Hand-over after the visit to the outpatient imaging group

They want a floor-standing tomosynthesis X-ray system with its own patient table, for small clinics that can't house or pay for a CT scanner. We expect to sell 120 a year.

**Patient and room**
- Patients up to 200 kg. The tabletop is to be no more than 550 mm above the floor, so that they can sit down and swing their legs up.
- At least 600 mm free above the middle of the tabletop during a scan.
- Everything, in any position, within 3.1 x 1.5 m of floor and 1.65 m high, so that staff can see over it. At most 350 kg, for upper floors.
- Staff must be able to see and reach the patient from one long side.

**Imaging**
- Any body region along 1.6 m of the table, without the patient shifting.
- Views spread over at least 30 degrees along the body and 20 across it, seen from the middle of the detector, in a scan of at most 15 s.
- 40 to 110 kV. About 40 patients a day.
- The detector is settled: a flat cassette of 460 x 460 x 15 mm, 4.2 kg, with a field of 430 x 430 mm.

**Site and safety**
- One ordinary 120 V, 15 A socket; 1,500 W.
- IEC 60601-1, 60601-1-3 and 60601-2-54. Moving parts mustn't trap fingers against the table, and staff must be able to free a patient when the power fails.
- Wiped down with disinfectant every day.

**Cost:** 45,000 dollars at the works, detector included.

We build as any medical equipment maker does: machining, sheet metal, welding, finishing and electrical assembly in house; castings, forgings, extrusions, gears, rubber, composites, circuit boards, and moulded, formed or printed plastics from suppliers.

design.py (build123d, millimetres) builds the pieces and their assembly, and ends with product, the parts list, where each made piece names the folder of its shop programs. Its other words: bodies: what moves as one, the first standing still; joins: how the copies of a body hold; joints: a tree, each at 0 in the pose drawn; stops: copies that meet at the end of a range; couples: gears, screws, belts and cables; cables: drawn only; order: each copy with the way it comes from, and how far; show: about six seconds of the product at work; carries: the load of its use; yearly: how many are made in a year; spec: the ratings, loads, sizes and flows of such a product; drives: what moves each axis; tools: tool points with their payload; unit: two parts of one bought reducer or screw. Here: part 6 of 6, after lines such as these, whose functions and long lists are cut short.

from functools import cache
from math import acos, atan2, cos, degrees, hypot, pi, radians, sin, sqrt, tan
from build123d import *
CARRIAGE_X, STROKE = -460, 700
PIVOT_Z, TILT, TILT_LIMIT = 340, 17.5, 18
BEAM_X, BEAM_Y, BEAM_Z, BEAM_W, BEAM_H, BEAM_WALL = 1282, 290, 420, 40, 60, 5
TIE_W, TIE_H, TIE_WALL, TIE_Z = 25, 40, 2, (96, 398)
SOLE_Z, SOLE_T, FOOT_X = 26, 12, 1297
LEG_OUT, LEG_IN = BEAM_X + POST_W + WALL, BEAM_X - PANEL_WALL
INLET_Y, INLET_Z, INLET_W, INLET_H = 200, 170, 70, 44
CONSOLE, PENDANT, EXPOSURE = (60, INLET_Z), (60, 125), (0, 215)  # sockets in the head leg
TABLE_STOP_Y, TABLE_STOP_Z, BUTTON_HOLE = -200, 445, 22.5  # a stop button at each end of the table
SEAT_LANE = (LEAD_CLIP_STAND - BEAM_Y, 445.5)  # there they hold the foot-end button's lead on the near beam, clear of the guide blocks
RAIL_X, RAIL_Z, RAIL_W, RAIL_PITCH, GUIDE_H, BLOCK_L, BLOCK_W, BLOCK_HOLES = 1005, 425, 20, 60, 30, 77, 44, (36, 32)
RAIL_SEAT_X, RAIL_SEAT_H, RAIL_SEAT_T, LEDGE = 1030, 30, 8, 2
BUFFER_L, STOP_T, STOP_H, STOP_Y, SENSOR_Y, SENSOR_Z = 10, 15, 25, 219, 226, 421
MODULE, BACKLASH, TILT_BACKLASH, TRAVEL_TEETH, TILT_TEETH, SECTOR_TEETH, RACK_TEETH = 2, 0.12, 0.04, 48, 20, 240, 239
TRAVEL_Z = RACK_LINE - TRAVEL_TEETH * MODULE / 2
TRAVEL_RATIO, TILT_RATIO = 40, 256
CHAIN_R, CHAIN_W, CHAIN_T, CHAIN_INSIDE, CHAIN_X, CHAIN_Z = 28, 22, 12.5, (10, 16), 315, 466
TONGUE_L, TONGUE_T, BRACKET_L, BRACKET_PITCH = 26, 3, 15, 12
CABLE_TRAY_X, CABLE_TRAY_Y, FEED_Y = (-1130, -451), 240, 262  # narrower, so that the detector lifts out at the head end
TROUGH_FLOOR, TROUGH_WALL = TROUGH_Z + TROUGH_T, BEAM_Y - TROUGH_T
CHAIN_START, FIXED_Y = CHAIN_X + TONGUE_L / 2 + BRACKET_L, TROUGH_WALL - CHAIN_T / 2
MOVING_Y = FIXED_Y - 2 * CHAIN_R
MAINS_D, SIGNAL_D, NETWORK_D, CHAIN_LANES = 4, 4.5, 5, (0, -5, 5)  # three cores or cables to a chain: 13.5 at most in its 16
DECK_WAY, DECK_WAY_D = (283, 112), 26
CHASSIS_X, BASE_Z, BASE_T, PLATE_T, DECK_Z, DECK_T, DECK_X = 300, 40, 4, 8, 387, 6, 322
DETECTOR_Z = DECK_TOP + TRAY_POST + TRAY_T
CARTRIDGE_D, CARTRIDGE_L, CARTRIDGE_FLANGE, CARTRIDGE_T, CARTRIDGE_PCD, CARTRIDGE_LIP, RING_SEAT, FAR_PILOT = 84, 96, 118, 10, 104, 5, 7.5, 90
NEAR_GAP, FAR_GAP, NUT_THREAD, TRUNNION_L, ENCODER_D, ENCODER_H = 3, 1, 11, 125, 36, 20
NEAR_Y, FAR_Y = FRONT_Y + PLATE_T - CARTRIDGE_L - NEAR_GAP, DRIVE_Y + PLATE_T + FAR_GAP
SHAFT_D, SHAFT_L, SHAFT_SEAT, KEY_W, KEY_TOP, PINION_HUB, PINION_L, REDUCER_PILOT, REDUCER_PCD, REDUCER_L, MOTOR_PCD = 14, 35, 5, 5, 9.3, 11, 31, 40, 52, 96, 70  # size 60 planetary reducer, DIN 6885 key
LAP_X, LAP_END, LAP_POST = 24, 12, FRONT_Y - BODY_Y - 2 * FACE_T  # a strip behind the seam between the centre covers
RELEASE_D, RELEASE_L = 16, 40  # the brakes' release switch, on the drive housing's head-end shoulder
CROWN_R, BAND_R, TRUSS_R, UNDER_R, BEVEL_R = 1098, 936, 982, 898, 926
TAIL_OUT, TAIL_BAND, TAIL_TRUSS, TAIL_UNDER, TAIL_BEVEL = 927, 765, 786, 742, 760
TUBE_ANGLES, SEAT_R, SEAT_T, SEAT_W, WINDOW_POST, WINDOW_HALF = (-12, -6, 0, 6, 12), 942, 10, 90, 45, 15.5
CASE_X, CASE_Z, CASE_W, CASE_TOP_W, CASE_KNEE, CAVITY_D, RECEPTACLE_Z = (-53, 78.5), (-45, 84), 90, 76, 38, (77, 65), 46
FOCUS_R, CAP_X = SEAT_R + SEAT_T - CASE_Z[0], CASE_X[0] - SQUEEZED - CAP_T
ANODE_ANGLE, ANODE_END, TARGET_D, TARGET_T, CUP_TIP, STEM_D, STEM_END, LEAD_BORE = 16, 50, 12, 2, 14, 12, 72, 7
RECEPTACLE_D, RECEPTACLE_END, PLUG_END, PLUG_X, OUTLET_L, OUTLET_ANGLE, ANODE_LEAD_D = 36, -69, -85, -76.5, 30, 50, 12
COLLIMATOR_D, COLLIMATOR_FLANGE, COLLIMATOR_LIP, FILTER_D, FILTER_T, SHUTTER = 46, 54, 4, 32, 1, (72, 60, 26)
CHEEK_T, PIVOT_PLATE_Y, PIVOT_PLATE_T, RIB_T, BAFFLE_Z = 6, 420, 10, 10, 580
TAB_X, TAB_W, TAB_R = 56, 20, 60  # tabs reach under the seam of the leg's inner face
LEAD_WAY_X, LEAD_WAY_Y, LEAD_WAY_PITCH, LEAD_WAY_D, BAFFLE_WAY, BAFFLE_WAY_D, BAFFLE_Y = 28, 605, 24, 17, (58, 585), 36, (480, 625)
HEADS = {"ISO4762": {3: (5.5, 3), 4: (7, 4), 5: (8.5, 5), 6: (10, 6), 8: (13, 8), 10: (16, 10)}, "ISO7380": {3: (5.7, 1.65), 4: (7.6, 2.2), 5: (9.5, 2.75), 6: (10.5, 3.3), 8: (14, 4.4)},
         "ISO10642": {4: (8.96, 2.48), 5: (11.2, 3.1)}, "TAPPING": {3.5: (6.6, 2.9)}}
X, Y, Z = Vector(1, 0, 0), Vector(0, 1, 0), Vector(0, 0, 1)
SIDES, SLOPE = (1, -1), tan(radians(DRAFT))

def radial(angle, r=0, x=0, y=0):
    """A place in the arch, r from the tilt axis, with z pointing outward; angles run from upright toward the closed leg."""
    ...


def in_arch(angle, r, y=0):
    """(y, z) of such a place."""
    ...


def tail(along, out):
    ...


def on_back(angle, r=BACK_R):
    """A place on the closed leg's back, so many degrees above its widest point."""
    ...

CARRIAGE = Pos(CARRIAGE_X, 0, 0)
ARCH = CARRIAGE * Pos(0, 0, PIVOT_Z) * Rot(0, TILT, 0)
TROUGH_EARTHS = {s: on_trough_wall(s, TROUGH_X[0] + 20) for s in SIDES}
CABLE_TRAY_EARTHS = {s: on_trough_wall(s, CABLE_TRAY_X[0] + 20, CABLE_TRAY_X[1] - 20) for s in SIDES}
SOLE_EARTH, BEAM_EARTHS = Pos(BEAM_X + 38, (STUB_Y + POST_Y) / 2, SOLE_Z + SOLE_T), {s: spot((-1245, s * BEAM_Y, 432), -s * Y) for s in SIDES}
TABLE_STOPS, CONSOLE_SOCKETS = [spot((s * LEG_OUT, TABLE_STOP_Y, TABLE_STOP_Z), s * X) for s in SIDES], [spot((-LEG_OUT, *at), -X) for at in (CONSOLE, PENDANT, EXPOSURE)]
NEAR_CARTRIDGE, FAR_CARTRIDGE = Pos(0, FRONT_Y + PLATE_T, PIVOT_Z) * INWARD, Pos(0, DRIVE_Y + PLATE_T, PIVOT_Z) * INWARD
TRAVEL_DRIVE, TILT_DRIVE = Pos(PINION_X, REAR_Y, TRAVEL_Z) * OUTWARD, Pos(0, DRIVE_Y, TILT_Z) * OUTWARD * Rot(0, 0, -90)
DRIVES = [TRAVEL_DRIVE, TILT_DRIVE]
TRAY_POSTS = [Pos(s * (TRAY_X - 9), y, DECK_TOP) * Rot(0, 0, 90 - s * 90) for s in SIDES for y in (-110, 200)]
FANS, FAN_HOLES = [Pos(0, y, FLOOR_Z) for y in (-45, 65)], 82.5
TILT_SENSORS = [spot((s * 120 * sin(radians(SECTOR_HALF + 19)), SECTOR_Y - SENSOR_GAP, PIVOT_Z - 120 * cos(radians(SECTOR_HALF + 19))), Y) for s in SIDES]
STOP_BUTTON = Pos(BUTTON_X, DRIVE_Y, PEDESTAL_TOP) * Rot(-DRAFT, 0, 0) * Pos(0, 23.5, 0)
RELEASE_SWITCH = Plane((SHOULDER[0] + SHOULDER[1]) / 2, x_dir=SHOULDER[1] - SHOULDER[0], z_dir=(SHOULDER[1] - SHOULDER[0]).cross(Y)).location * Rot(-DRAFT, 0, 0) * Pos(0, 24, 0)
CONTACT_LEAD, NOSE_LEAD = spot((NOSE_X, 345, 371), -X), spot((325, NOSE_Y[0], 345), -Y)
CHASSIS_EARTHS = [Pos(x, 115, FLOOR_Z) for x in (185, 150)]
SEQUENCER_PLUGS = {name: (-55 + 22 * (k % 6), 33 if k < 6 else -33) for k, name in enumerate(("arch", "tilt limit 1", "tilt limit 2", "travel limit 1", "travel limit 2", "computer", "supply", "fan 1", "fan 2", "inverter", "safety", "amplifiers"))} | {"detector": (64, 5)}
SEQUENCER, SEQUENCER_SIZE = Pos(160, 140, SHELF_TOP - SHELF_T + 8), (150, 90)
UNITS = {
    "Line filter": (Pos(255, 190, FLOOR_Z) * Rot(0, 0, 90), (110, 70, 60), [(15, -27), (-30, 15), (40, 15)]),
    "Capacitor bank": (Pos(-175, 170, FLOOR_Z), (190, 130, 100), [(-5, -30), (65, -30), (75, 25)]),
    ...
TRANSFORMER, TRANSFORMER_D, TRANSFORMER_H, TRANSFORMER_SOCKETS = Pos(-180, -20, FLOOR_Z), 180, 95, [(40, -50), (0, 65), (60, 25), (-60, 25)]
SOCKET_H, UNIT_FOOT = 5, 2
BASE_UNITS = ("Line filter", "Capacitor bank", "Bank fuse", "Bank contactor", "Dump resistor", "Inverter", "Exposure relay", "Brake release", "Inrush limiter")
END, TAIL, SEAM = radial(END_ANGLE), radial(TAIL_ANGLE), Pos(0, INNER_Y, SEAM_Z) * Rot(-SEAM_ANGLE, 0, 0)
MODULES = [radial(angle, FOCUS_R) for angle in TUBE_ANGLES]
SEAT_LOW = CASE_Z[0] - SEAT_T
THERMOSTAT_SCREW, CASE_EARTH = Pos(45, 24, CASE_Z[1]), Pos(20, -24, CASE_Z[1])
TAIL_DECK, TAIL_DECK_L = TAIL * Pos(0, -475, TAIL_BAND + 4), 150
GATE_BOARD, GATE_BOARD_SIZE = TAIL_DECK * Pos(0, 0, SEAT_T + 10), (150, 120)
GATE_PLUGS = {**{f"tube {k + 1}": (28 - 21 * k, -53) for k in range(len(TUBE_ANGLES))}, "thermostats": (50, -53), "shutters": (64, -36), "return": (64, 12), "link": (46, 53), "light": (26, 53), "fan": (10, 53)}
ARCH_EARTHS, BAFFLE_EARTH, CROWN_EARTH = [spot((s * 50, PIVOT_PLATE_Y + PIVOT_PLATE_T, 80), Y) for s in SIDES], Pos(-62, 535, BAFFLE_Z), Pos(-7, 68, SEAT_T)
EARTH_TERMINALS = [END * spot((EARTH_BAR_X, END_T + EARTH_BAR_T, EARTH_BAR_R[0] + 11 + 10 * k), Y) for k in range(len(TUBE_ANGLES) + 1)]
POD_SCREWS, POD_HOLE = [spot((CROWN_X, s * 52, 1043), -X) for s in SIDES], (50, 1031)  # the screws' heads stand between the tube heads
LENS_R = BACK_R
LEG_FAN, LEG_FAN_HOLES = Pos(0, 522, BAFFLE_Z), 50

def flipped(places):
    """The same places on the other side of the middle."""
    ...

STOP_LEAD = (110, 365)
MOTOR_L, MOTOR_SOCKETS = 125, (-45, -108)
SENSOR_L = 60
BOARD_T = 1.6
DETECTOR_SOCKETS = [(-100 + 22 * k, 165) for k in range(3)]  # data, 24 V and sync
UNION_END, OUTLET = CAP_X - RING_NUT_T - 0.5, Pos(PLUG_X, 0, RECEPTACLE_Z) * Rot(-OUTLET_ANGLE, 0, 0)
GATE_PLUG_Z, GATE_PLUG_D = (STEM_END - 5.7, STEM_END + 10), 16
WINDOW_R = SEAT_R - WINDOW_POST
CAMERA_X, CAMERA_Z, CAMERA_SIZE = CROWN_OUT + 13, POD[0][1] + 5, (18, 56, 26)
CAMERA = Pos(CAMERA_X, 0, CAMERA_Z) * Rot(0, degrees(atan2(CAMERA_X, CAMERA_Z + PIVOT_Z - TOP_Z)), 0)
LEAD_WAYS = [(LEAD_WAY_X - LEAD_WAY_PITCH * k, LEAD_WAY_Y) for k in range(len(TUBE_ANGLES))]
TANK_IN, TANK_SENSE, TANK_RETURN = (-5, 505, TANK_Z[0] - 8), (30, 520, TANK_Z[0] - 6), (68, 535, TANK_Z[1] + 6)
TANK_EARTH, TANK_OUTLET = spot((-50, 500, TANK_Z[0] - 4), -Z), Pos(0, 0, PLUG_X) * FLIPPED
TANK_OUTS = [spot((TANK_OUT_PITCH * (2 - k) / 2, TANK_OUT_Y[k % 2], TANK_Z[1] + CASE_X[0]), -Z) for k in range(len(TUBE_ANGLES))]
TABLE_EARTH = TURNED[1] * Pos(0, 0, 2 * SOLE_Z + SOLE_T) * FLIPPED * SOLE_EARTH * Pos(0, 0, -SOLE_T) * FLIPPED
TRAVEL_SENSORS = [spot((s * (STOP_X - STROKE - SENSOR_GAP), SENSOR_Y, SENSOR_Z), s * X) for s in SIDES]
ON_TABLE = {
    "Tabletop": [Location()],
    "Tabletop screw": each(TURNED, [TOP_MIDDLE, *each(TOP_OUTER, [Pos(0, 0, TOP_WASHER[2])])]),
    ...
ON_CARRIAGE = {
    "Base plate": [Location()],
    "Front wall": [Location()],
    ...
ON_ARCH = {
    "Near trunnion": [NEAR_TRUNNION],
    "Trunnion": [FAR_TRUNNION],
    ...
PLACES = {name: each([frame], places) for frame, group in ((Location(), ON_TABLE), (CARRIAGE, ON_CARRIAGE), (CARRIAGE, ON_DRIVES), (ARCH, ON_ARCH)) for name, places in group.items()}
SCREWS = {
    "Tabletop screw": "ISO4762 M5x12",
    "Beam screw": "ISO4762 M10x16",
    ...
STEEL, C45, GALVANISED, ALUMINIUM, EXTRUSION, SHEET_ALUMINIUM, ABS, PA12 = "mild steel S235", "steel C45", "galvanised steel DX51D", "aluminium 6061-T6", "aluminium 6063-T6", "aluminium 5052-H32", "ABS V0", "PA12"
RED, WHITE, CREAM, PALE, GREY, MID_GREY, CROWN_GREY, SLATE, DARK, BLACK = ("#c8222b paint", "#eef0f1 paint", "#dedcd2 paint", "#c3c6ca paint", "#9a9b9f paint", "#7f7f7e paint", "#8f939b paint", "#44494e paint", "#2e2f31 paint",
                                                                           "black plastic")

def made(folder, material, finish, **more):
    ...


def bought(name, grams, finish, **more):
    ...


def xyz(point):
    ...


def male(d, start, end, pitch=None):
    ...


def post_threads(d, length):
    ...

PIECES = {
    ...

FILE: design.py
    "Thermostat": bought("thermal switch 65 C with M4 stud, normally closed", 6, BLACK, threads=[male(4, (0, 0, 0), (0, 0, -5))]),
    "Collimator": made("collimator", "brass C360", "brass"),
    "Filter": made("filter", "aluminium 1050-H14", "aluminium"),
    "Shutter": bought("motorised X-ray field limiter with four tungsten blades, 24 V 3 W, serial bus", 260, BLACK),
    "Window post": bought("hexagon spacer M4 x 45", 14, "zinc steel", material="steel", threads=post_threads(4, WINDOW_POST)),
    "Window plate": made("window_plate", SHEET_ALUMINIUM, GREY),
    "Board post": bought("hexagon spacer M3 x 10", 2, "brass", material="brass", threads=post_threads(3, 10)),
    "Gate board": made("gate_board", "FR4", "green"),
    "Right under cover": made("right_under_cover", "PC V0", "#16181c plastic"),
    "Left under cover": made("left_under_cover", "PC V0", "#16181c plastic"),
    "Pod": made("pod", PA12, WHITE),
    "Camera": bought("network camera module with cross-line laser, powered over Ethernet, 3 W", 70, BLACK),
    "Outer tube": made("outer_tube", STEEL, RED),
    "Inner tube": made("inner_tube", STEEL, RED),
    "Upper brace": made("upper_brace", STEEL, RED),
    "Lower brace": made("lower_brace", STEEL, RED),
    "Upper outer rung": made("upper_outer_rung", STEEL, RED),
    "Upper inner rung": made("upper_inner_rung", STEEL, RED),
    "Lower outer rung": made("lower_outer_rung", STEEL, RED),
    "Lower inner rung": made("lower_inner_rung", STEEL, RED),
    "Top cross bar": made("top_cross_bar", STEEL, RED),
    "Lower cross bar": made("lower_cross_bar", STEEL, RED),
    "Hub bar": made("hub_bar", STEEL, RED),
    "Hub tube": made("hub_tube", STEEL, RED),
    "Hub flange": made("hub_flange", STEEL, RED),
    "Hub plug": made("hub_plug", ALUMINIUM, RED),
    "Right sleeve shell": made("right_sleeve_shell", ABS, "#eef0f1 plastic"),
    "Left sleeve shell": made("left_sleeve_shell", ABS, "#eef0f1 plastic"),
    "Centre lap": made("centre_lap", ABS, BLACK),
    "Lap post": bought("hexagon spacer M4 x 24", 7.5, "zinc steel", material="steel", threads=post_threads(4, LAP_POST)),
    "Shell tab": made("shell_tab", ABS, "white plastic"),
}
PIECES["Retaining ring"]["flexible"] = True


# ======================================== Joins ========================================

def copies(*names):
    return [f"{name}-{k + 1}" for name in names for k in range(len(PLACES[name]))]


def some(name, *numbers):
    return [f"{name}-{k}" for k in numbers]


def share(name, k, parts=2):
    """The k-th of so many equal shares of a piece's copies."""
    count = len(PLACES[name]) // parts
    return copies(name)[k * count:(k + 1) * count]


def joined(kind, these, those):
    return [[a, b, kind] for a in these for b in those]


def paired(kind, these, those):
    return [[a, b, kind] for a, b in zip(these, those)]


BEAMS, END_COVERS = ["Far beam-1", "Near beam-1"], ["Foot end cover-1", "Head end cover-1"]
PLUGS_IN = [some("Beam plug", 1, 4), some("Beam plug", 2, 3)]
BLOCKS_ON = [some("Guide block", 1, 3), some("Guide block", 2, 4)]
BUMPERS_ON = [["Right bumper-1", "Left bumper-2"], ["Right bumper-2", "Left bumper-1"]]
BOWS, KNEES, CROSS_BARS = copies("Outer tube"), copies("Inner tube"), copies("Top cross bar", "Lower cross bar")

JOINS = [
    *(join for k in (0, 1) for join in (
        *joined("weld", share("Leg post", k), share("Leg tie", k)),
        *joined("weld", share("Leg stub", k), share("Leg tie", k)[:1]),
        *joined("weld", PLUGS_IN[k] + share("Rail seat", k), [BEAMS[k]]),
        *joined("glue", share("Leg boss", k)[:4], share("Lower leg panel", k)),
        *joined("glue", share("Leg boss", k)[4:], share("Upper leg panel", k)),
        *joined("glue", BUMPERS_ON[k], [END_COVERS[k]]),
        *joined("glue", share("Rail cap", k), share("Side rail", k)),
        *joined("weld", share("Yoke pad", k), share("Yoke", k)),
        *joined("press", share("Cheek dowel", k), share("Cheek", k)),
        *joined("weld", share("Upper brace", k) + share("Lower brace", k), [BOWS[k], KNEES[k]]))),
    *paired("weld", copies("Sole"), copies("Leg post")),
    *paired("weld", copies("Sole"), copies("Leg stub")),
    *paired("glue", copies("Blue strip"), copies("Edge trim")),  # an elastic bond: dabs of neutral-cure silicone that fill the trim's screw channel, so that the acrylic is free to grow
    *joined("weld", copies("Front wall", "Rear wall", "Drive wall", "Gusset"), ["Base plate-1"]),
    *joined("weld", share("Gusset", 0), ["Front wall-1"]),
    *joined("weld", share("Gusset", 1), ["Rear wall-1", "Drive wall-1"]),
    *joined("press", copies("Clinch post", "Clinch nut"), ["Shelf-1"]),
    *joined("weld", copies("Tilt stop"), ["Drive wall-1"]),
    ["Rack seat-1", "Far beam-1", "weld"],
    *joined("glue", copies("Cable clip"), ["Near beam-1"]),
    *paired("glue", copies("Contact bumper"), copies("Right nose guard", "Left nose guard")),
    ["Steady outer ring-1", "Pinion bridge-1", "press"],
    *paired("glue", copies("Right gap filler", "Left gap filler"), copies("Right drive cover", "Left drive cover")),
    *paired("press", copies("Travel input shaft", "Tilt input shaft"), copies("Motor rotor")),  # the reducer's own keyed clamping hub
    *paired("glue", copies("Pinion screw"), copies("Travel output shaft", "Tilt output shaft")),  # threadlocker
    *joined("press", copies("Spherical inner ring", "Hub dowel"), ["Near trunnion-1"]),
    *joined("press", copies("Bearing inner ring", "Drive dowel"), ["Trunnion-1"]),
    *joined("weld", copies("Pivot plate", "Rib", "Baffle"), copies("Cheek")),
    *joined("glue", some("Shell tab", 1, 2), ["Left white shell-1"]),  # solvent cement, before the shells are painted
    ["Shell tab-3", "Left red shell-1", "glue"],
    ["Centre lap-1", "Left centre cover-1", "glue"],
    ["Led strip-1", "Light lens-1", "glue"],
    ["Camera-1", "Pod-1", "glue"],
    *paired("braze", copies("Target"), copies("Anode")),
    *paired("braze", copies("Anode"), copies("Sealing ring")[::2]),
    *paired("weld", copies("Focusing cup"), copies("Sealing ring")[1::2]),
    *paired("weld", copies("Emitter"), copies("Focusing cup")),
    *paired("glue", copies("Lead liner"), copies("Tube housing")),
    *paired("press", copies("Tube dowel"), copies("Tube cap")),
    *joined("weld", [CROSS_BARS[0], "Hub bar-1", "Upper outer rung-1", "Lower outer rung-1"], BOWS),
    *joined("weld", [CROSS_BARS[1], "Hub bar-2", "Upper inner rung-1", "Lower inner rung-1"], KNEES),
    *joined("weld", copies("Hub bar", "Hub flange"), ["Hub tube-1"]),
    *paired("glue", copies("Right sleeve shell"), copies("Left sleeve shell")),
    *paired("glue", copies("Right sleeve shell"), BOWS),
]


# ======================================== Order of assembly ========================================

def turned(frame, way):
    return (frame * Pos(Vector(way))).position - frame.position


def put(names, way=Z, travel=60):
    return {"put": names, "from": xyz(Vector(way).normalized()), "travel": travel}


def led(names, *moves):
    return {"put": names, "path": [xyz(move) for move in moves]}


def fit(names, way=Z, travel=40):
    """Steps for copies that each come along their own axis."""
    steps = {}
    for copy in names:
        name, number = copy.rsplit("-", 1)
        steps.setdefault(tuple(xyz(turned(PLACES[name][int(number) - 1], way))), []).append(copy)
    return [put(together, direction, travel) for direction, together in steps.items()]


def driven(names):
    """Steps for screws, each driven along its length."""
    return fit(names, travel=float(SCREWS[names[0].rsplit("-", 1)[0]].split("x")[1]) + 4)


def screwed(*names):
    return [step for name in names for step in driven(copies(name))]


def group(name, first, *steps):
    return {"group": name, "steps": [{"put": first}, *steps]}


ACROSS, UPWARD = turned(ARCH, X), turned(ARCH, Z)


def leg_frame(k):
    way = SIDES[k]
    return [group(f"leg frame {k + 1}", share("Leg tie", k), put(share("Leg post", k)[:1], way * Y), put(share("Leg post", k)[1:], -way * Y), put(share("Leg stub", k), -Z), put(share("Sole", k), -Z),
                  put(share("Foot nut", k), -Z, 10), put(share("Levelling foot", k), -Z, 80))]


def beam(k):
    inward = -SIDES[k] * Y
    seat, rack = ([put(["Rack seat-1"], -Z)], [put(["Rack-1"], -Z), *screwed("Rack screw"), put(["Rack guard-1"], Y), *screwed("Rack guard screw")]) if k == 0 else ([], [])
    clips = [put(copies("Cable clip"), inward)] if k else []
    return [group(f"beam {k + 1}", [BEAMS[k]], *fit(PLUGS_IN[k], X), put(share("Rail seat", k), inward), *seat, *clips, put(share("Guide rail", k), inward), *driven(share("Rail screw", k)), put(BLOCKS_ON[k], -X, RAIL_X),
                  put(share("Stop block", k), inward), *driven(share("Stop screw", k)), *fit(share("Travel buffer", k), travel=15), *rack)]


def top_screws(k):
    """The outer ones get their washers on the bench, and go up through the beam with them."""
    middle, *outer = share("Tabletop screw", k)
    sets = [group(f"{screw} with washer", [screw], put([washer], Z, 15)) for screw, washer in zip(outer, share("Tabletop washer", k))]
    return [*sets, led([middle, *(f"@{each_set['group']}" for each_set in sets)], -115 * Z, 120 * SIDES[k] * Y)]


def leg_covers(k):
    out = SIDES[k] * X
    inlet = [put(copies("Mains inlet", "Console socket"), out), *screwed("Inlet screw"), *fit(copies("Inlet nut"), travel=10), put(copies("Panel nut")[len(TABLE_STOPS):], -out)] if k else []
    return [group(f"end cover {k + 1}", [END_COVERS[k]], put(share("Table stop button", k), out), put(some("Panel nut", k + 1), -out), *inlet),
            group(f"upper panel {k + 1}", share("Upper leg panel", k), put(share("Leg boss", k)[4:], out)),
            group(f"lower panel {k + 1}", share("Lower leg panel", k), put(share("Foot housing", k), -out), *driven(share("Foot housing screw", k)), put(share("Leg boss", k)[:4], out)),
            put([f"@upper panel {k + 1}"], -out), *driven(share("Panel screw", k)), put([f"@lower panel {k + 1}"], -out), put([f"@end cover {k + 1}"], out), *driven(share("Leg cover screw", k)), *fit(BUMPERS_ON[k], Y, 80)]


def trunnions():
    """Both are pressed into their bearings on the bench, with a sleeve behind the inner ring."""
    return [group("far cartridge", ["Bearing housing-1"], put(["Bearing outer ring-2", "Bearing inner ring-2"], Y, 100), put(copies("Outer spacer", "Inner spacer"), Y, 90), put(["Bearing outer ring-1", "Bearing inner ring-1"], Y, 30),
                  put(["Retaining ring-1"], Y, 10), put(["Trunnion-1"], Y, 130), put(["Locknut-2"], -Y, 40), put(copies("Encoder body", "Encoder hub"), -Y, 40), *screwed("Encoder screw"), *fit(["Encoder set screw-1"], travel=10)),
            group("near trunnion", ["Near trunnion-1"], put(copies("Spherical outer ring", "Spherical inner ring"), Y, 50), put(["Locknut-1"], Y, 20), put(copies("Hub dowel"), -Y, 15))]


def drive(k, axis):
    return group(f"{axis.lower()} drive", copies(f"{axis} reducer", f"{axis} output shaft", f"{axis} input shaft"), put(share("Motor stator", k) + share("Motor rotor", k), -Y), *driven(share("Motor screw", k)))


def pinion_on(k, axis):
    return [*driven(share("Reducer screw", k)), put(copies(f"{axis} pinion"), Y, 35), put(share("Shaft washer", k), Y, 10), *driven(share("Pinion screw", k))]


def tube_head(k):
    one = lambda name: share(name, k, len(MODULES))
    return [group(f"cathode {k + 1}", one("Focusing cup"), put(one("Emitter"), ACROSS, 80)),
            group(f"anode {k + 1}", one("Anode"), *fit(one("Target"), -Z, 10)),
            group(f"brazed tube {k + 1}", one("Envelope") + one("Sealing ring"), put([f"@anode {k + 1}"], ACROSS)), group(f"tube {k + 1}", [f"@brazed tube {k + 1}"], put([f"@cathode {k + 1}"], -ACROSS)),
            group(f"insert {k + 1}", one("Tube cap"), put(one("Tube dowel"), ACROSS, 10), put(one("Cap gasket"), ACROSS, 10), put([f"@tube {k + 1}", *one("Receptacle")], ACROSS, 30),
                  put(one("Stem nut") + one("Receptacle nut"), -ACROSS, 20), put(one("Cathode shield"), ACROSS, 110), put(one("Anode link"), ACROSS, 10), *driven(one("Link screw"))),
            group(f"tube head {k + 1}", one("Tube housing"), put(one("Lead liner"), ACROSS, 140), put([f"@insert {k + 1}"], -ACROSS, 120), *driven(one("Cap screw")),
                  *(put(one(name), ACROSS, 10) for name in ("Diaphragm", "Diaphragm frame", "Vent cap")), *driven(one("Vent cap screw")), {"put": one("Oil"), "in_place": "poured"}, *fit(one("Fill screw"), travel=10),
                  put(one("Anode plug") + one("Gate plug"), -ACROSS, 120), put(one("Lead hood"), -ACROSS, 45), *driven(one("Hood screw")), *fit(one("Thermostat")), *driven(one("Case earth screw"))),
            group(f"seat {k + 1}", one("Tube seat"), *fit(one("Window post")), *fit(one("Shutter"), -Z), *driven(one("Shutter screw")))]


def on_side(name, side):
    """The copies of a piece on one side of the arch."""
    return [copy for copy, place in zip(copies(name), ON_ARCH[name]) if place.position.X * side > 0]


def truss(k):
    return group(f"truss {k + 1}", [KNEES[k]], *fit(share("Upper brace", k) + share("Lower brace", k), -Z), put([BOWS[k]], -Y))

CARRIAGE_STEPS = [
    put(copies("Front wall", "Rear wall", "Drive wall"), Z), put(copies("Gusset"), Z, 360), put(copies("Tilt stop"), Y), put(copies("Castor"), -Z), *screwed("Castor screw"),
    led(["@tilt drive"], -140 * Y, 400 * Z), *pinion_on(1, "Tilt"),
    put(copies("Transformer", *BASE_UNITS, "Carriage fan"), Z, 360), *screwed("Transformer screw", "Base unit screw", "Fan screw", "Chassis earth screw"), put(["Transformer nut-1"], -Z, 15),
    put(copies("Shelf post"), Z, 360), put(["@shelf"], Z, 220), *screwed("Shelf screw"),
    put(["Near bearing housing-1"], -Y), *driven(share("Housing screw", 0)), put(["Shroud-1"], -Y, 90), *fit(["Shroud screw-1"], travel=10), put(["@near trunnion"], -Y),
    led(["@far cartridge"], -40 * Y, 130 * Z), *driven(share("Housing screw", 1)), put(copies("Drive dowel"), Y, 15),
    put(some("Limit switch", 1, 2), Y, 70), put(share("Switch nut", 0), -Y, 48), *fit(copies("Tilt buffer"), travel=25), put(["Sector-1"], Y, 70),
    put(copies("Bridge spacer"), Y), put(["@bridge"], Y), *screwed("Bridge screw"),
    led(["@travel drive"], -50 * Y, 100 * Z), *pinion_on(0, "Travel"), led(["Pinion guard-1"], 33 * Y, 130 * Z), *screwed("Guard screw"),
    put(["Right nose guard-1"], X, 200), put(["Left nose guard-1"], -X, 200), *screwed("Nose screw"), put(["Contact bumper-1"], X), put(["Contact bumper-2"], -X),
    put(["Deck-1"]), *screwed("Deck screw"), put(copies("Deck grommet"), Z, 15), put(copies("Wing")), *screwed("Wing screw"), put(["Skirt-1"], X, 130), put(["Skirt-2"], -X, 130), *screwed("Skirt screw")]

CROWN_STEPS = [
    put([*(f"@seat {k + 1}" for k in range(len(MODULES))), "@gate driver"], -ACROSS), *driven(on_side("Seat screw", 1)),
    put(["Crown truss-1"], ACROSS), *driven(on_side("Truss screw", 1)), put(["@pod"], ACROSS), *screwed("Pod screw"),
    put(["Left crown plate-1"], -ACROSS), *driven(on_side("Seat screw", -1)), put(["Crown truss-2"], -ACROSS), *driven(on_side("Truss screw", -1)),
    *fit(copies("Collimator"), travel=160), *fit(copies("Filter"), travel=160), *(put([f"@tube head {k + 1}"], turned(ARCH * module, Z), 160) for k, module in enumerate(MODULES)), *screwed("Case screw"),
    *(put([cover], turned(ARCH * END, -Z), 200) for cover in copies("Right under cover", "Left under cover")), *screwed("Under cover screw"),
    put(["Window plate-1"], -UPWARD), *screwed("Window screw"), put(["@end plate"], turned(ARCH * END, -Y)), *screwed("End plate screw"),
    put(["Lid-1"], UPWARD), *screwed("Lid screw"), *fit(copies("Lid lug")), *screwed("Lug screw")]

ORDER = [
    *leg_frame(0), *leg_frame(1), *beam(0), *beam(1),
    group("table frame", ["@leg frame 1"], put(["@beam 1", "@beam 2"], -X), put(["@leg frame 2"], -X), *screwed("Beam screw", "Table earth screw")),
    drive(0, "Travel"), drive(1, "Tilt"), *trunnions(), group("bridge", ["Pinion bridge-1"], put(copies("Steady outer ring", "Steady inner ring"), -Y, 15)),
    group("shelf", ["Shelf-1"], put(copies("Clinch post", "Clinch nut"), -Z), put(copies("Sequencer board", "Drive supply", "Control supply", "Computer", "Contactor", "Safety relay", "Amplifier")), *screwed("Sequencer screw", "Shelf unit screw")),
    group("carriage", ["Base plate-1"], *CARRIAGE_STEPS), {"put": ["@carriage"]}, put(["@table frame"], Z, 450),
    *(group(f"yoke {k + 1}", share("Yoke", k), *fit(share("Yoke pad", k), Y)) for k in (0, 1)), put(copies("Shim"), Z, 100), put(["@yoke 1", "@yoke 2"], Z, 100), put(copies("Block shim"), Z, 100),
    *screwed("Yoke screw"), *(led(share("Yoke nut", k), -130 * Z, 150 * SIDES[k] * X) for k in (0, 1)), *screwed("Block screw"),
    *fit(some("Limit switch", 3, 4), travel=70), *fit(share("Switch nut", 1), travel=42),
    put(copies("Short post")[:len(TRAY_POSTS)], Z, 100), put(["Detector tray-1"]), put(["Detector-1"]), put(copies("Detector clamp")), *screwed("Tray screw"),
    put(copies("Far trough", "Near trough", "Cable tray")), *screwed("Trough screw", "Trough earth screw"), put(copies("Fixed bracket")), *screwed("Fixed bracket screw"),
    *(group(f"loop post {k + 1}", share("Loop post", k), put(share("Loop nut", k), Z, 15), *fit(share("Moving bracket", k), Y), *driven(share("Moving bracket screw", k))) for k in (0, 1)), put(["@loop post 1", "@loop post 2"], Z, 100), *screwed("Loop post screw"),
    put(copies("Cover post", "Lap post"), -Y), group("left centre cover", ["Left centre cover-1"], put(["Centre lap-1"], Y, 20)),
    *(led([cover], -40 * Y, -4.5 * Z, -210 * Y) for cover in ("@left centre cover", "Right centre cover-1")), put(["Right body cover-1"], X, 280), put(["Left body cover-1"], -X, 280), *screwed("Centre screw", "Body front screw", "Body back screw"),
    led(copies("Right facet cover", "Left facet cover"), -60 * Y, -6 * Z, -190 * Y), *screwed("Facet screw"), put(copies("Right rim", "Left rim"), -Y, 150), *screwed("Rim screw"),
    *leg_covers(0), *leg_covers(1),
    *fit(copies("Edge trim", "Right corner cap", "Left corner cap"), Y), *screwed("Trim screw"), *fit(copies("Blue strip", "Side rail"), Y), *screwed("Side rail screw"), *fit(copies("Rail cap")),
    put(["Tabletop-1"]), *top_screws(0), *top_screws(1),
    put(copies("Short post")[len(TRAY_POSTS):], Y), put(["Pivot collar-1"], Y, 70),
    group("closed leg", ["Cheek-1"], put(copies("Pivot plate", "Rib", "Baffle"), -ACROSS), put(["Cheek-2"], -ACROSS), put(some("Arch earth screw", 1, 2), Y, 130), *driven(["Arch earth screw-3"]), *fit(copies("Baffle grommet"), travel=15), put(["Leg fan-1"], UPWARD, 300), *screwed("Leg fan screw"),
          put(["Tank-1"], -Y, 220), put(copies("Tank shim"), Y, 200), *screwed("Tank screw"), *driven(["Arch earth screw-4"])),
    put(["@closed leg"], Y), *screwed("Pivot screw"),
    *(step for k in range(len(MODULES)) for step in tube_head(k)),
    group("gate driver", ["Tail deck-1"], *fit(copies("Board post")), *fit(["Gate board-1"]), *screwed("Gate board screw"), *driven(["Arch earth screw-5"])),
    group("pod", ["Pod-1"], led(["Camera-1"], 5 * UPWARD, -60 * ACROSS)),
    group("end plate", ["End plate-1"], *fit(["Earth bar-1"], Y), *screwed("Earth bar screw", "Terminal screw")),
    group("crown", ["Right crown plate-1"], *CROWN_STEPS), put(["@crown"], turned(ARCH * TAIL, -Y), 130), put(copies("Cheek shim"), turned(ARCH * TAIL, Y), 100), *screwed("Cheek screw"),
    put(copies("Tank plug"), UPWARD, 115), *fit(copies("Split grommet"), travel=15),
    truss(0), truss(1),
    group("hub", ["Hub tube-1"], put(["Hub flange-1"], Y), put(copies("Hub bar"), ACROSS, 120)),
    group("open leg", ["@truss 1"], put(copies("Upper outer rung", "Upper inner rung", "Lower outer rung", "Lower inner rung"), -ACROSS), put(["@truss 2"], -ACROSS), put(CROSS_BARS, Y + UPWARD), put(["@hub"], -UPWARD)),
    put(["@open leg"], -Y), *screwed("Hub screw", "Cross screw", "Hub bar screw"), *fit(copies("Cheek dowel"), travel=20), put(["Hub plug-1"], -Y), *screwed("Plug screw"),
    led(["Left sleeve shell-1"], -20 * ACROSS, -200 * Y), put(["Right sleeve shell-1"], ACROSS), led(["Right sleeve shell-2"], 20 * ACROSS, -200 * Y), put(["Left sleeve shell-2"], -ACROSS),
    group("left white shell", ["Left white shell-1"], put(some("Shell tab", 1, 2), Y, 20)), group("left red shell", ["Left red shell-1"], put(["Shell tab-3"], Y, 20)),
    led(["@left white shell", "@left red shell"], -TAB_X * (ACROSS + SLOPE * Y), -75 * ACROSS), put(copies("Right white shell", "Right red shell"), ACROSS, 130), *screwed("Shell screw"),
    group("light", ["Light lens-1"], put(["Led strip-1"], -Y)), *fit(copies("Lens spacer"), travel=15), put(["@light"], Y), *screwed("Lens screw"),
    group("right drive cover", ["Right drive cover-1"], *fit(["Stop button-1"], travel=50), led(["Button nut-1"], turned(STOP_BUTTON, -45 * Z), -60 * Y), put(["Right gap filler-1"], -Y)),
    group("left drive cover", ["Left drive cover-1"], *fit(["Release switch-1"], travel=50), led(["Release nut-1"], turned(RELEASE_SWITCH, -45 * Z), -60 * Y), put(["Left gap filler-1"], -Y)),
    led(["@right drive cover"], 5.5 * Y, 300 * X), led(["@left drive cover"], 5.5 * Y, -300 * X), *screwed("Drive cover screw")]


# ======================================== Cables ========================================

FRAMES = {"table": Location(), "carriage": CARRIAGE, "arch": ARCH}
POWER, SIGNAL, MOTOR, EARTH, HIGH_VOLTAGE = "black rubber", "#8b8f94 plastic", "#e07a1c plastic", "#7fb238 plastic", "#8a2a22 plastic"


def cable(d, finish, **ways):
    """A cable along straight runs between corners on one or more bodies; a corner is rounded to a little over three diameters, or to the radius that is its fourth number."""
    points = [(body, (FRAMES[body] * Pos(*p[:3])).position, p[3] if len(p) > 3 else 3.2 * d) for body, way in ways.items() for p in way]
    runs = [(b[1] - a[1]).normalized() for a, b in zip(points, points[1:])]
    through = [(*points[0][:2], runs[0])]
    for (body, at, r), before, after in zip(points[1:], runs, runs[1:]):
        back = r * tan(radians(before.get_angle(after)) / 2)
        stations = [(body, at - before * back, before), (body, at + after * back, after)] if back > 1 else [(body, at, (before + after).normalized())]
        through += [station for station in stations if (station[1] - through[-1][1]).length > 0.1]
    return {"d": d, "finish": finish, "through": [[body, xyz(at), xyz(way)] for body, at, way in (*through, (*points[-1][:2], runs[-1]))]}


def point(frame, x=0, y=0, z=0):
    return tuple((frame * Pos(x, y, z)).position)


def socket(name, k):
    if name == "Transformer":
        return point(TRANSFORMER, *TRANSFORMER_SOCKETS[k], TRANSFORMER_H + SOCKET_H)
    place, size, sockets = UNITS[name]
    return point(place, *sockets[k], size[2] + SOCKET_H)


def sequencer(plug):
    return point(SEQUENCER, *SEQUENCER_PLUGS[plug], BOARD_T)


def motor_socket(k, plug, out=0):
    return point(DRIVES[k], 38 + out, 0, MOTOR_SOCKETS[plug] - REDUCER_L)


def rise(start, z, *via):
    """Up from a socket to a height, and on at that height."""
    return [start, *((x, y, z) for x, y, *_ in (start, *via))]


def hop(start, end, z, *via):
    return [*rise(start, z, *via, end), end]


def link(d, finish, *way):
    return cable(d, finish, carriage=hop(*way))


def gate_board(plug, out):
    """Up from a plug of the gate board, to a line along the tail."""
    x, y = GATE_PLUGS[plug]
    return [point(GATE_BOARD, x, y, BOARD_T), point(GATE_BOARD, x, y, out - TAIL_BAND - 4 - SEAT_T - 10)]


def through_pivot(x, z):
    """A cable's place in the far trunnion's bore: where it enters from the carriage, and where it leaves in the arch."""
    return (x, FAR_Y - TRUNNION_L, PIVOT_Z + z), (x, PIVOT_PLATE_Y, z)


def daisy_chain(d, lead, x, ends, z):
    """From a lead's last corner to the nearest head, and on from head to head."""
    end = lambda k, side, past=0: point(MODULES[k], x, ends[side] + (2 * side - 1) * past, z)
    return [cable(d, SIGNAL, arch=[*lead, end(-1, 1, 45), end(-1, 1)]), *(cable(d, SIGNAL, arch=[end(k, 0), end(k, 0, 10), end(k - 1, 1, 10), end(k - 1, 1)]) for k in range(1, len(MODULES)))]


def over_heads(x, numbers=range(len(MODULES) - 1, -1, -1)):
    """From the tail along the crown, under the lid."""
    return [(x, *in_arch(19.5, FOCUS_R + LANE_Z + 1)), *(point(MODULES[k], x, LANE_Y, LANE_Z) for k in numbers)]


def anode_lead(k):
    """Each head has a lead of its own, which lies loose under the lid and lifts with the head."""
    lane = [point(MODULES[j], PLUG_X + 14 * (j - k), LANE_Y, LANE_Z) for j in range(k, len(MODULES))]
    way, plug = LEAD_WAYS[k], TANK_OUTS[k] * TANK_OUTLET
    return cable(ANODE_LEAD_D, HIGH_VOLTAGE, arch=[point(MODULES[k] * OUTLET, z=OUTLET_L), *lane, *over_heads(lane[-1][0], ()), (*way, 660), (*way, 545), point(plug, z=OUTLET_L + 40), point(plug, z=OUTLET_L)])


def gate_lead(k):
    x = -STEM_END - 4
    lane = [point(MODULES[j], x, y, -9 - 5 * (j - k)) for j in range(k + 1, len(MODULES)) for y in (-15, 25)]
    last = point(MODULES[-1], x, 65, 0 if k == len(MODULES) - 1 else -9 - 5 * (len(MODULES) - 1 - k))
    return cable(4, SIGNAL, arch=[point(MODULES[k], x, GATE_PLUG_D / 2), point(MODULES[k], x, 30), *lane, last, *gate_board(f"tube {k + 1}", 825)[::-1]])


def head_earth(k):
    lane = [point(MODULES[j] * CASE_EARTH, 4 * (j - k), 0, 12.2) for j in range(k + 1)]
    return cable(3, EARTH, arch=[point(EARTH_TERMINALS[k], z=HEAD_H), point(EARTH_TERMINALS[k], z=30 - 3 * k), point(END, lane[0][0], 52, CROWN_R - 7), *lane, point(MODULES[k] * CASE_EARTH, z=HEAD_H)])


def chain_bend(side, level):
    x = CHAIN_START + (STROKE + CARRIAGE_X) / 2 + CHAIN_R
    return [(x, side * y, TROUGH_FLOOR + CHAIN_W / 2 + 0.5 + level, CHAIN_R) for y in (FIXED_Y, MOVING_Y)]


def energy_chain(side):
    return [cable(CHAIN_T, BLACK, table=[(CHAIN_START, side * FIXED_Y, CHAIN_Z + level), *chain_bend(side, level)], carriage=[(CHAIN_START, side * MOVING_Y, CHAIN_Z + level)]) for level in (s * (CHAIN_W - CHAIN_T) / 2 for s in SIDES)]


def travelling(d, finish, side, k, start, onward):
    """Up the head leg, over its tie, along a tray, through that side's energy chain, over the trough's lip and down through the deck; onward leads from there to a socket."""
    level = CHAIN_LANES[k]
    feed, tie_x, tie_z, low = side * (FEED_Y - 1.4 * level), -BEAM_X - 12 + 1.4 * level, TIE_Z[1] + TIE_H / 2 + 1 + d / 2, TROUGH_FLOOR + d / 2 + 0.3
    across = [(tie_x, start[1] - 40), (tie_x, feed)] if side < 0 else [(tie_x + 10, feed)]
    drop, tongue = (DECK_WAY[0] + 6 - 6 * k, side * DECK_WAY[1]), CHAIN_X - TONGUE_L / 2
    return cable(d, finish, table=[*rise(start, tie_z, *across), (-1230, feed, tie_z), (CABLE_TRAY_X[0] - 30, feed, low), (CHAIN_X - 200, feed, low), (CHAIN_X - 180, feed, low), (tongue - 30, side * FIXED_Y, CHAIN_Z + level), *chain_bend(side, level)],
                 carriage=[(CHAIN_START + 20, side * MOVING_Y, CHAIN_Z + level), (tongue, side * MOVING_Y, CHAIN_Z + level), (tongue - 16 - 15 * k, side * MOVING_Y, CHAIN_Z + 0.35 * level), (*drop, TROUGH_FLOOR), *onward(drop)])


def across_to(end, level, *via):
    return lambda drop: rise(end, level, *via, drop)[::-1]


def mains_core(k, finish):
    x, y, z = socket("Line filter", 0)
    return travelling(MAINS_D, finish, 1, k, (INLET_X, INLET_Y + 14 - CHAIN_LANES[k], INLET_TOP), across_to((x + MAINS_D * (1 - k), y, z), 170))


def bond(start, end):
    """A short earth lead between two screws in the same wall."""
    return cable(3, EARTH, table=[point(start, z=HEAD_H), point(start, z=HEAD_H + 11), point(end, z=HEAD_H + 11), point(end, z=HEAD_H)])


def bumper_lead(side, k, level):
    lead, way = ([CONTACT_LEAD, NOSE_LEAD] if side > 0 else flipped([CONTACT_LEAD, NOSE_LEAD]))
    end = socket("Safety relay", k)
    return cable(3, SIGNAL, carriage=[point(lead), point(lead, z=20), point(way, z=-45), point(way, z=30), *rise(end, level, (end[0] + side * 30, -100), (side * (CHASSIS_X + 10), -100))[::-1]])


def down_through_shelf(start, z, way, level, end):
    return [*rise(start, z, way), *rise(end, level, way)[::-1]]


def up_the_leg(bore_end, way):
    """From the pivot up in front of the tank, past its plugs, and through the baffle."""
    x, y = BAFFLE_WAY[0] + way[0], BAFFLE_WAY[1] + way[1]
    return [bore_end, (bore_end[0], 454, bore_end[2]), (bore_end[0], 454, 338), (x, 500, 338), (x, y, 520), (x, y, 660)]


INLET_X, INLET_TOP = 13 - LEG_OUT, INLET_Z + INLET_H / 2
INVERTER_BORE, CONTROL_BORE, CAMERA_BORE, EARTH_BORE, SENSE_BORE = (through_pivot(x, z) for x, z in ((TANK_IN[0], -4), (-2, 7), (6.5, 5), (8, -2), (3.5, -8.5)))
LANE_Z = RECEPTACLE_Z + 47
LANE_Y = (LANE_Z - RECEPTACLE_Z) * tan(radians(OUTLET_ANGLE))
HEAD_H = HEADS["ISO7380"][4][1]

# Rails
#   120 V 15 A: inlet with breaker switch -> three single cores in the far energy chain -> line filter with fuses -> inrush limiter -> isolation transformer (1500 VA) -> the three below
#   400 V, 12.5 A in pulses: bank contactor -> charger and capacitor bank -> 20 A fuse -> bank contactor -> inverter -> tank -> 40 to 110 kV on the five anodes -> the cathode that is on
#             -> gate board -> return lead -> tank. The tank's divider reports straight to the inverter.
#             The contactor's break contact has a lead of its own from the bank, ahead of the fuse, and empties it into the dump resistor (under 60 V in 42 s); the bank's own bleeder does so in 16 minutes
#   48 V 10 A: drive supply -> contactor -> two amplifiers -> travel and tilt motor (6 A rated, 18 A peak), each with a power and brake cable and an encoder cable
#   24 V 10 A (6.5 A drawn): control supply -> detector, computer with camera, both safety relays, the brake release's charger, the amplifiers' logic, and the sequencer board -> four limit switches, two fans,
#             and the gate board -> gate supply (0 to 120 V) and five cathodes, five field limiters, five thermostats, leg fan and light
#   24 V 0.8 Ah: the brake release's battery -> release switch -> the motor terminals of either amplifier
#   Earth: inlet -> table leg, and each beam -> its tray -> its trough; mains earth core -> line filter -> chassis -> closed leg -> tank, and crown -> earth bar -> each tube housing, all on bare metal
# The computer commands the travel amplifier, which passes bus and 24 V on to the tilt amplifier; that one also reads the trunnion's encoder. The five thermostats, in series, are wired through both boards to the inverter.
# The detector sends its pictures to the computer. The sequencer starts each frame by the sync lead, and fires a tube only while the detector answers that its window is open.
# Stop: the safety relay's two channels run through the buttons at both ends of the table, on the carriage and at the console, and through both contact bumpers.
#   It drops the drives' contactor, and takes the supply off the amplifiers' torque-off inputs, the brakes and the exposure relay.
# Motion: torque-off inputs and brakes also need a hold-to-run switch, at the console or on the pendant at the table. Neither arms the generator, and both work with the door open.
#   The amplifiers halt and back off when the load is 150 N of travel or 80 N m of tilt above the friction and weight that they have learnt.
# Exposure: the door contact holds the exposure relay, and that the bank contactor. The inverter's enable input runs through this relay and through the exposure switch, on a socket and a cable of their own, with the X-ray lamp.
# Release: after a stop or with the mains off, holding the release switch lifts one brake from the battery and puts damping resistors on that motor, so that the arch can be pushed clear by hand.
# Each lead ends in a plug, and each earth lead in a ring terminal with a toothed washer
CABLES = [
    *energy_chain(1), *energy_chain(-1),
    *(mains_core(k, finish) for k, finish in enumerate((POWER, EARTH, POWER))),
    travelling(SIGNAL_D, SIGNAL, -1, 0, (INLET_X + 3, CONSOLE[0], CONSOLE[1] + 11), across_to(socket("Safety relay", 7), 332, (50, -70), (50, -126), (275, -126))),
    travelling(SIGNAL_D, SIGNAL, -1, 1, (INLET_X + 3, EXPOSURE[0], EXPOSURE[1] + 11), lambda drop: down_through_shelf(socket("Exposure relay", 0), 135, (drop[0], 66), 270, (*drop, 300))[::-1][1:]),
    travelling(SIGNAL_D, SIGNAL, -1, 2, (INLET_X, INLET_Y - 20, INLET_TOP), across_to(socket("Computer", 3), 298, (250, -60))),
    cable(4, SIGNAL, table=[(INLET_X + 3, PENDANT[0], PENDANT[1] + 11), (INLET_X + 3, CONSOLE[0], CONSOLE[1] - 11)]),
    cable(4, SIGNAL, table=[(INLET_X + 7, TABLE_STOP_Y, TABLE_STOP_Z - 11), (INLET_X + 7, TABLE_STOP_Y, INLET_Z), (INLET_X + 7, CONSOLE[0] - 11, INLET_Z)]),
    cable(4, SIGNAL, table=[point(TABLE_STOPS[0], z=-42), point(TABLE_STOPS[0], z=-100), (RAIL_SEAT_X + 130, *SEAT_LANE), (INLET_X, *SEAT_LANE), (INLET_X, SEAT_LANE[0], INLET_Z), (INLET_X, CONSOLE[0] - 11, INLET_Z)]),
    cable(3, EARTH, table=[(INLET_X, INLET_Y, INLET_Z - INLET_H / 2), (INLET_X, INLET_Y, 125), point(TABLE_EARTH, z=125 - SOLE_Z - SOLE_T), point(TABLE_EARTH, z=HEAD_H)]),
    *(cable(3, EARTH, table=[*rise((INLET_X, INLET_Y + s * 28, INLET_TOP), earth.position.Z, point(earth, z=BEAM_Y - s * INLET_Y - 28)), point(earth, z=HEAD_H)]) for s, earth in BEAM_EARTHS.items()),
    *(bond(*ends) for s in SIDES for ends in ((BEAM_EARTHS[s], CABLE_TRAY_EARTHS[s][0]), (CABLE_TRAY_EARTHS[s][1], TROUGH_EARTHS[s][0]))),
    link(4, EARTH, socket("Line filter", 2), point(CHASSIS_EARTHS[1], z=HEAD_H), 130),
    link(7, POWER, socket("Line filter", 1), socket("Inrush limiter", 0), 172),
    link(7, POWER, socket("Inrush limiter", 1), socket("Transformer", 0), 172),
    link(6, POWER, socket("Transformer", 1), socket("Bank contactor", 0), 182),
    link(6, POWER, socket("Bank contactor", 3), socket("Capacitor bank", 0), 192),
    link(6, POWER, socket("Capacitor bank", 1), socket("Bank fuse", 0), 174),
    link(6, POWER, socket("Bank fuse", 1), socket("Bank contactor", 4), 135),
    link(6, POWER, socket("Bank contactor", 1), socket("Inverter", 0), 190),
    link(4, POWER, socket("Capacitor bank", 2), socket("Bank contactor", 6), 164),
    link(4, POWER, socket("Bank contactor", 5), socket("Dump resistor", 0), 128),
    link(5, POWER, socket("Transformer", 2), socket("Drive supply", 0), 280),
    link(5, POWER, socket("Transformer", 3), socket("Control supply", 0), 270),
    link(5, POWER, socket("Drive supply", 1), socket("Contactor", 0), 292),
    link(5, POWER, socket("Contactor", 1), socket("Travel amplifier", 0), 300, (50, -79)),
    link(5, POWER, socket("Contactor", 2), socket("Tilt amplifier", 0), 300, (20, -46), (80, -46)),
    link(4, POWER, socket("Control supply", 1), socket("Safety relay", 8), 310),
    link(4, POWER, socket("Control supply", 2), socket("Computer", 0), 272),
    link(4, POWER, socket("Control supply", 3), sequencer("supply"), 280),
    link(3, SIGNAL, socket("Safety relay", 6), socket("Contactor", 3), 286),
    cable(3, SIGNAL, carriage=down_through_shelf(socket("Safety relay", 5), 286, (45, 110), 140, socket("Exposure relay", 2))),
    link(3, SIGNAL, socket("Exposure relay", 3), socket("Bank contactor", 2), 140),
    link(3, SIGNAL, socket("Exposure relay", 1), socket("Inverter", 3), 170),
    bumper_lead(1, 4, 352), bumper_lead(-1, 9, 345),
    link(4, SIGNAL, socket("Safety relay", 2), socket("Tilt amplifier", 7), 290),
    link(4, SIGNAL, socket("Safety relay", 3), socket("Travel amplifier", 7), 290),
    link(3, SIGNAL, socket("Safety relay", 1), sequencer("safety"), 318),
    cable(4, SIGNAL, carriage=[*rise(socket("Safety relay", 0), STOP_LEAD[1], (STOP_LEAD[0], 200), (STOP_LEAD[0], 379)), (STOP_LEAD[0], 379, 405), point(STOP_BUTTON, 50, 0, -75), point(STOP_BUTTON, z=-75), point(STOP_BUTTON, z=-42)]),
    link(4, SIGNAL, socket("Computer", 1), sequencer("computer"), 268, (-50, 140), (215, 140)),
    cable(5, SIGNAL, carriage=[*rise(socket("Computer", 2), 310), (*DETECTOR_SOCKETS[0], 370), (*DETECTOR_SOCKETS[0], DETECTOR_Z - 8)]),
    cable(4, POWER, carriage=[*rise(socket("Control supply", 5), 330, DETECTOR_SOCKETS[1]), (*DETECTOR_SOCKETS[1], DETECTOR_Z - 8)]),
    cable(4, SIGNAL, carriage=[*rise(sequencer("detector"), 380, DETECTOR_SOCKETS[2]), (*DETECTOR_SOCKETS[2], DETECTOR_Z - 8)]),
    link(4, POWER, socket("Control supply", 6), socket("Brake release", 3), 285),
    link(5, MOTOR, socket("Brake release", 1), socket("Travel amplifier", 8), 335),
    link(5, MOTOR, socket("Brake release", 2), socket("Tilt amplifier", 8), 275),
    cable(4, SIGNAL, carriage=[*rise(socket("Brake release", 0), 300), (-STOP_LEAD[0], 263, STOP_LEAD[1]), (-STOP_LEAD[0], 380, STOP_LEAD[1]), point(RELEASE_SWITCH, z=-RELEASE_L - 25), point(RELEASE_SWITCH, z=-RELEASE_L)]),
    link(4, SIGNAL, socket("Inverter", 1), sequencer("inverter"), 245),
    link(5, SIGNAL, socket("Computer", 4), socket("Travel amplifier", 5), 288),
    link(4, POWER, socket("Control supply", 4), socket("Travel amplifier", 6), 358),
    link(4, SIGNAL, socket("Travel amplifier", 3), socket("Tilt amplifier", 4), 270),
    link(4, SIGNAL, socket("Travel amplifier", 4), sequencer("amplifiers"), 290),
    cable(6, MOTOR, carriage=[*rise(socket("Travel amplifier", 1), TRAVEL_Z), motor_socket(0, 0, 45), motor_socket(0, 0)]),
    cable(5, SIGNAL, carriage=[*rise(socket("Travel amplifier", 2), 376, (-60, 20)), motor_socket(0, 1, 45), motor_socket(0, 1)]),
    cable(6, MOTOR, carriage=[*rise(socket("Tilt amplifier", 1), 312, (0, 190)), (0, 190, 185), motor_socket(1, 0, 30), motor_socket(1, 0)]),
    link(5, SIGNAL, socket("Tilt amplifier", 2), motor_socket(1, 1), 304),
    cable(4, SIGNAL, carriage=[*rise(socket("Tilt amplifier", 3), 278, (242, 60)), (242, 210, 266), point(FAR_CARTRIDGE, 60, -74, CARTRIDGE_L + 14), point(FAR_CARTRIDGE, 0, -74, CARTRIDGE_L + 14), point(FAR_CARTRIDGE, 0, -50, CARTRIDGE_L + 14)]),
    cable(3, SIGNAL, carriage=[*rise(sequencer("tilt limit 1"), 246, (127, 205)), point(TILT_SENSORS[0], z=-135), point(TILT_SENSORS[0], z=-SENSOR_L)]),
    cable(3, SIGNAL, carriage=[*rise(sequencer("tilt limit 2"), 236, (149, 218)), point(TILT_SENSORS[1], z=-150), point(TILT_SENSORS[1], z=-SENSOR_L)]),
    cable(3, SIGNAL, carriage=[*rise(sequencer("travel limit 1"), 285, (160, SENSOR_Y)), (160, SENSOR_Y, SENSOR_Z), point(TRAVEL_SENSORS[0], z=-SENSOR_L)]),
    cable(3, SIGNAL, carriage=[*rise(sequencer("travel limit 2"), 320, (193, 215), (-135, 225)), (-135, SENSOR_Y, SENSOR_Z), point(TRAVEL_SENSORS[1], z=-SENSOR_L)]),
    cable(4, SIGNAL, carriage=[*rise(point(FANS[0], z=25), 100, (30, 45)), *rise(sequencer("fan 1"), 232, (127, 70), (30, 45))[::-1]]),
    link(4, SIGNAL, point(FANS[1], z=25), sequencer("fan 2"), 240, (149, 80)),
    cable(9, POWER, carriage=[*rise(socket("Inverter", 2), INVERTER_BORE[0][2], (TANK_IN[0], 170)), INVERTER_BORE[0]], arch=[INVERTER_BORE[1], (*TANK_IN[:2], INVERTER_BORE[1][2]), TANK_IN]),
    cable(4, EARTH, carriage=[*rise(point(CHASSIS_EARTHS[0], z=HEAD_H), 155, (35, 190)), (35, 190, EARTH_BORE[0][2]), (EARTH_BORE[0][0], 222, EARTH_BORE[0][2]), EARTH_BORE[0]],
          arch=[EARTH_BORE[1], (EARTH_BORE[1][0], 466, EARTH_BORE[1][2]), point(ARCH_EARTHS[0], z=36), point(ARCH_EARTHS[0], z=HEAD_H)]),
    cable(4, EARTH, arch=[point(ARCH_EARTHS[1], z=HEAD_H), point(ARCH_EARTHS[1], z=TANK_EARTH.position.Y - ARCH_EARTHS[1].position.Y), point(TANK_EARTH, z=HEAD_H)]),
    cable(3, SIGNAL, carriage=[*rise(socket("Inverter", 4), 326, (SENSE_BORE[0][0] + 12, 180)), (SENSE_BORE[0][0], 215, SENSE_BORE[0][2]), SENSE_BORE[0]],
          arch=[SENSE_BORE[1], (SENSE_BORE[1][0], 470, SENSE_BORE[1][2]), (*TANK_SENSE[:2], SENSE_BORE[1][2]), TANK_SENSE]),
    cable(7, SIGNAL, carriage=[*rise(sequencer("arch"), CONTROL_BORE[0][2], (CONTROL_BORE[0][0], 195)), CONTROL_BORE[0]],
          arch=[*up_the_leg(CONTROL_BORE[1], (-6, -4)), (GATE_PLUGS["link"][0], *tail(-360, 850)), *gate_board("link", 850)[::-1]]),
    cable(NETWORK_D, SIGNAL, carriage=[*rise(socket("Computer", 5), 368, (CAMERA_BORE[0][0], 175)), (CAMERA_BORE[0][0], 225, CAMERA_BORE[0][2]), CAMERA_BORE[0]],
          arch=[*up_the_leg(CAMERA_BORE[1], (6, -4)), *over_heads(65, (4, 3)), (65, POD_HOLE[0], FOCUS_R + LANE_Z), (65, *POD_HOLE), (CAMERA_X - 2, *POD_HOLE), point(CAMERA, -4, 0, CAMERA_SIZE[2])]),
    *(lead(k) for lead in (anode_lead, gate_lead, head_earth) for k in range(len(MODULES))),
    cable(3, POWER, arch=[TANK_RETURN, (*TANK_RETURN[:2], 400), *((BAFFLE_WAY[0], BAFFLE_WAY[1] + 8, z) for z in (530, 640)), (GATE_PLUGS["return"][0], *tail(-350, 820)), *gate_board("return", 820)[::-1]]),
    cable(4, EARTH, arch=[point(BAFFLE_EARTH, z=HEAD_H), point(BAFFLE_EARTH, z=70), (CROWN_EARTH.position.X, *tail(-350, 815)), *(point(TAIL_DECK * CROWN_EARTH, z=z) for z in (36, HEAD_H))]),
    cable(4, EARTH, arch=[*(point(TAIL_DECK * CROWN_EARTH, z=z) for z in (HEAD_H, 60)), (CROWN_EARTH.position.X, *tail(-560, 839)), *over_heads(CROWN_EARTH.position.X),
                          point(END, CROWN_EARTH.position.X, 40, CROWN_R - 8), point(EARTH_TERMINALS[-1], z=16), point(EARTH_TERMINALS[-1], z=HEAD_H)]),
    *daisy_chain(3, gate_board("thermostats", 885), THERMOSTAT_SCREW.position.X, [THERMOSTAT_SCREW.position.Y - s * 13 for s in SIDES], CASE_Z[1] + 5.5),

    *daisy_chain(4, [*gate_board("shutters", 815), (GATE_PLUGS["shutters"][0], *tail(-575, 815))], 15, [-s * SHUTTER[1] / 2 for s in SIDES], SEAT_LOW - SHUTTER[2] / 2),
    cable(4, SIGNAL, arch=[*gate_board("fan", 835), (GATE_PLUGS["fan"][0], *tail(-350, 835)), point(LEG_FAN, z=100), point(LEG_FAN, z=25)]),
    cable(4, SIGNAL, arch=[*gate_board("light", 835), (GATE_PLUGS["light"][0], *tail(-350, 835)), point(on_back(20, 835), 13), point(on_back(20, 878), 13), point(on_back(20, 895)), point(on_back(20, LENS_R - 2))]),
]


# ======================================== Product ========================================

def hinge(name, at):
    return {"name": name, "type": "hinge", "on": "carriage", "moves": name, "at": xyz((CARRIAGE * at).position), "axis": [0, 1, 0]}


MOTOR_TORQUE, REDUCER_TORQUE, EFFICIENCY = 0.64, 44, 0.9
TRAVEL_R, SECTOR_RATIO = TRAVEL_TEETH * MODULE / 2, SECTOR_TEETH / TILT_TEETH
TRAVEL_RANGE, TILT_RANGE = [-STROKE - CARRIAGE_X, STROKE - CARRIAGE_X], [-TILT_LIMIT - TILT, TILT_LIMIT - TILT]

product = {
    "name": "Tomosynthesis system with a tilting arch and a patient table",
    "yearly": 120,
    "pieces": PIECES,
    "bodies": {"table": copies(*ON_TABLE), "carriage": copies(*ON_CARRIAGE), "arch": copies(*ON_ARCH),
               **{f"{axis.lower()} pinion": copies(f"{axis} pinion", f"{axis} output shaft") + share("Shaft washer", k) + share("Pinion screw", k) + copies("Steady inner ring")[:k] for k, axis in enumerate(("Travel", "Tilt"))},
               **{f"{axis.lower()} rotor": copies(f"{axis} input shaft") + share("Motor rotor", k) for k, axis in enumerate(("Travel", "Tilt"))}},
    "joins": JOINS,
    "joints": [{"name": "travel", "type": "slide", "on": "table", "moves": "carriage", "at": [CARRIAGE_X, 0, RAIL_Z], "axis": [1, 0, 0], "range": TRAVEL_RANGE},
               {"name": "tilt", "type": "hinge", "on": "carriage", "moves": "arch", "at": [CARRIAGE_X, 0, PIVOT_Z], "axis": [0, 1, 0], "range": TILT_RANGE},
               hinge("travel pinion", TRAVEL_DRIVE), hinge("travel rotor", TRAVEL_DRIVE), hinge("tilt pinion", TILT_DRIVE), hinge("tilt rotor", TILT_DRIVE)],
    "stops": [{"joint": "travel", "at": TRAVEL_RANGE[0], "between": ["Guide block-3", "Travel buffer-2"]}, {"joint": "travel", "at": TRAVEL_RANGE[1], "between": ["Guide block-1", "Travel buffer-1"]}],
    "couples": [{"follows": "travel pinion", "drive": "travel", "ratio": -degrees(1 / TRAVEL_R), "between": ["Travel pinion-1", "Rack-1"]},
                {"follows": "travel rotor", "drive": "travel pinion", "ratio": TRAVEL_RATIO, "between": ["Travel input shaft-1", "Travel output shaft-1"], "unit": True},
                {"follows": "tilt pinion", "drive": "tilt", "ratio": -SECTOR_RATIO, "between": ["Tilt pinion-1", "Sector-1"]},
                {"follows": "tilt rotor", "drive": "tilt pinion", "ratio": TILT_RATIO, "between": ["Tilt input shaft-1", "Tilt output shaft-1"], "unit": True}],
    # The amplifiers limit the current to what the reducers bear. The castors' balls roll, and the energy chains' bends follow the carriage at half its speed
    "drives": [{"joint": "travel", "by": ["Motor stator-1", "Motor rotor-1"], "rated": round(MOTOR_TORQUE * TRAVEL_RATIO * EFFICIENCY * 1000 / TRAVEL_R), "peak": round(REDUCER_TORQUE * 1000 / TRAVEL_R), "speed": 100, "brake": True},
               {"joint": "tilt", "by": ["Motor stator-2", "Motor rotor-2"], "rated": round(REDUCER_TORQUE * SECTOR_RATIO * EFFICIENCY), "peak": round(1.6 * REDUCER_TORQUE * SECTOR_RATIO * EFFICIENCY), "speed": 2.8, "brake": True}],
    "tools": [{"on": "Collimator-3", "at": xyz((ARCH * radial(0, WINDOW_R)).position), "payload_kg": 0}],  # the middle beam window: the arch carries only its own tubes
    "carries": [{"on": ["Tabletop-1"], "newtons": 2000}],  # a patient of 200 kg
    "cables": CABLES,
    "order": ORDER,
    "show": [{"move": {"travel": 700, "tilt": -TILT}, "seconds": 1.5}, {"move": {"travel": -120}, "seconds": 1.2}, {"move": {"tilt": TILT_RANGE[0]}, "seconds": 0.8}, {"light": True, "seconds": 0.3},
             {"move": {"tilt": TILT_RANGE[1]}, "seconds": 2, "steady": True}, {"move": {"travel": 0, "tilt": 0}, "seconds": 0.6}],
    "spec": {"grams": 300000,
             "volts": 120, "watts": 1500},
}
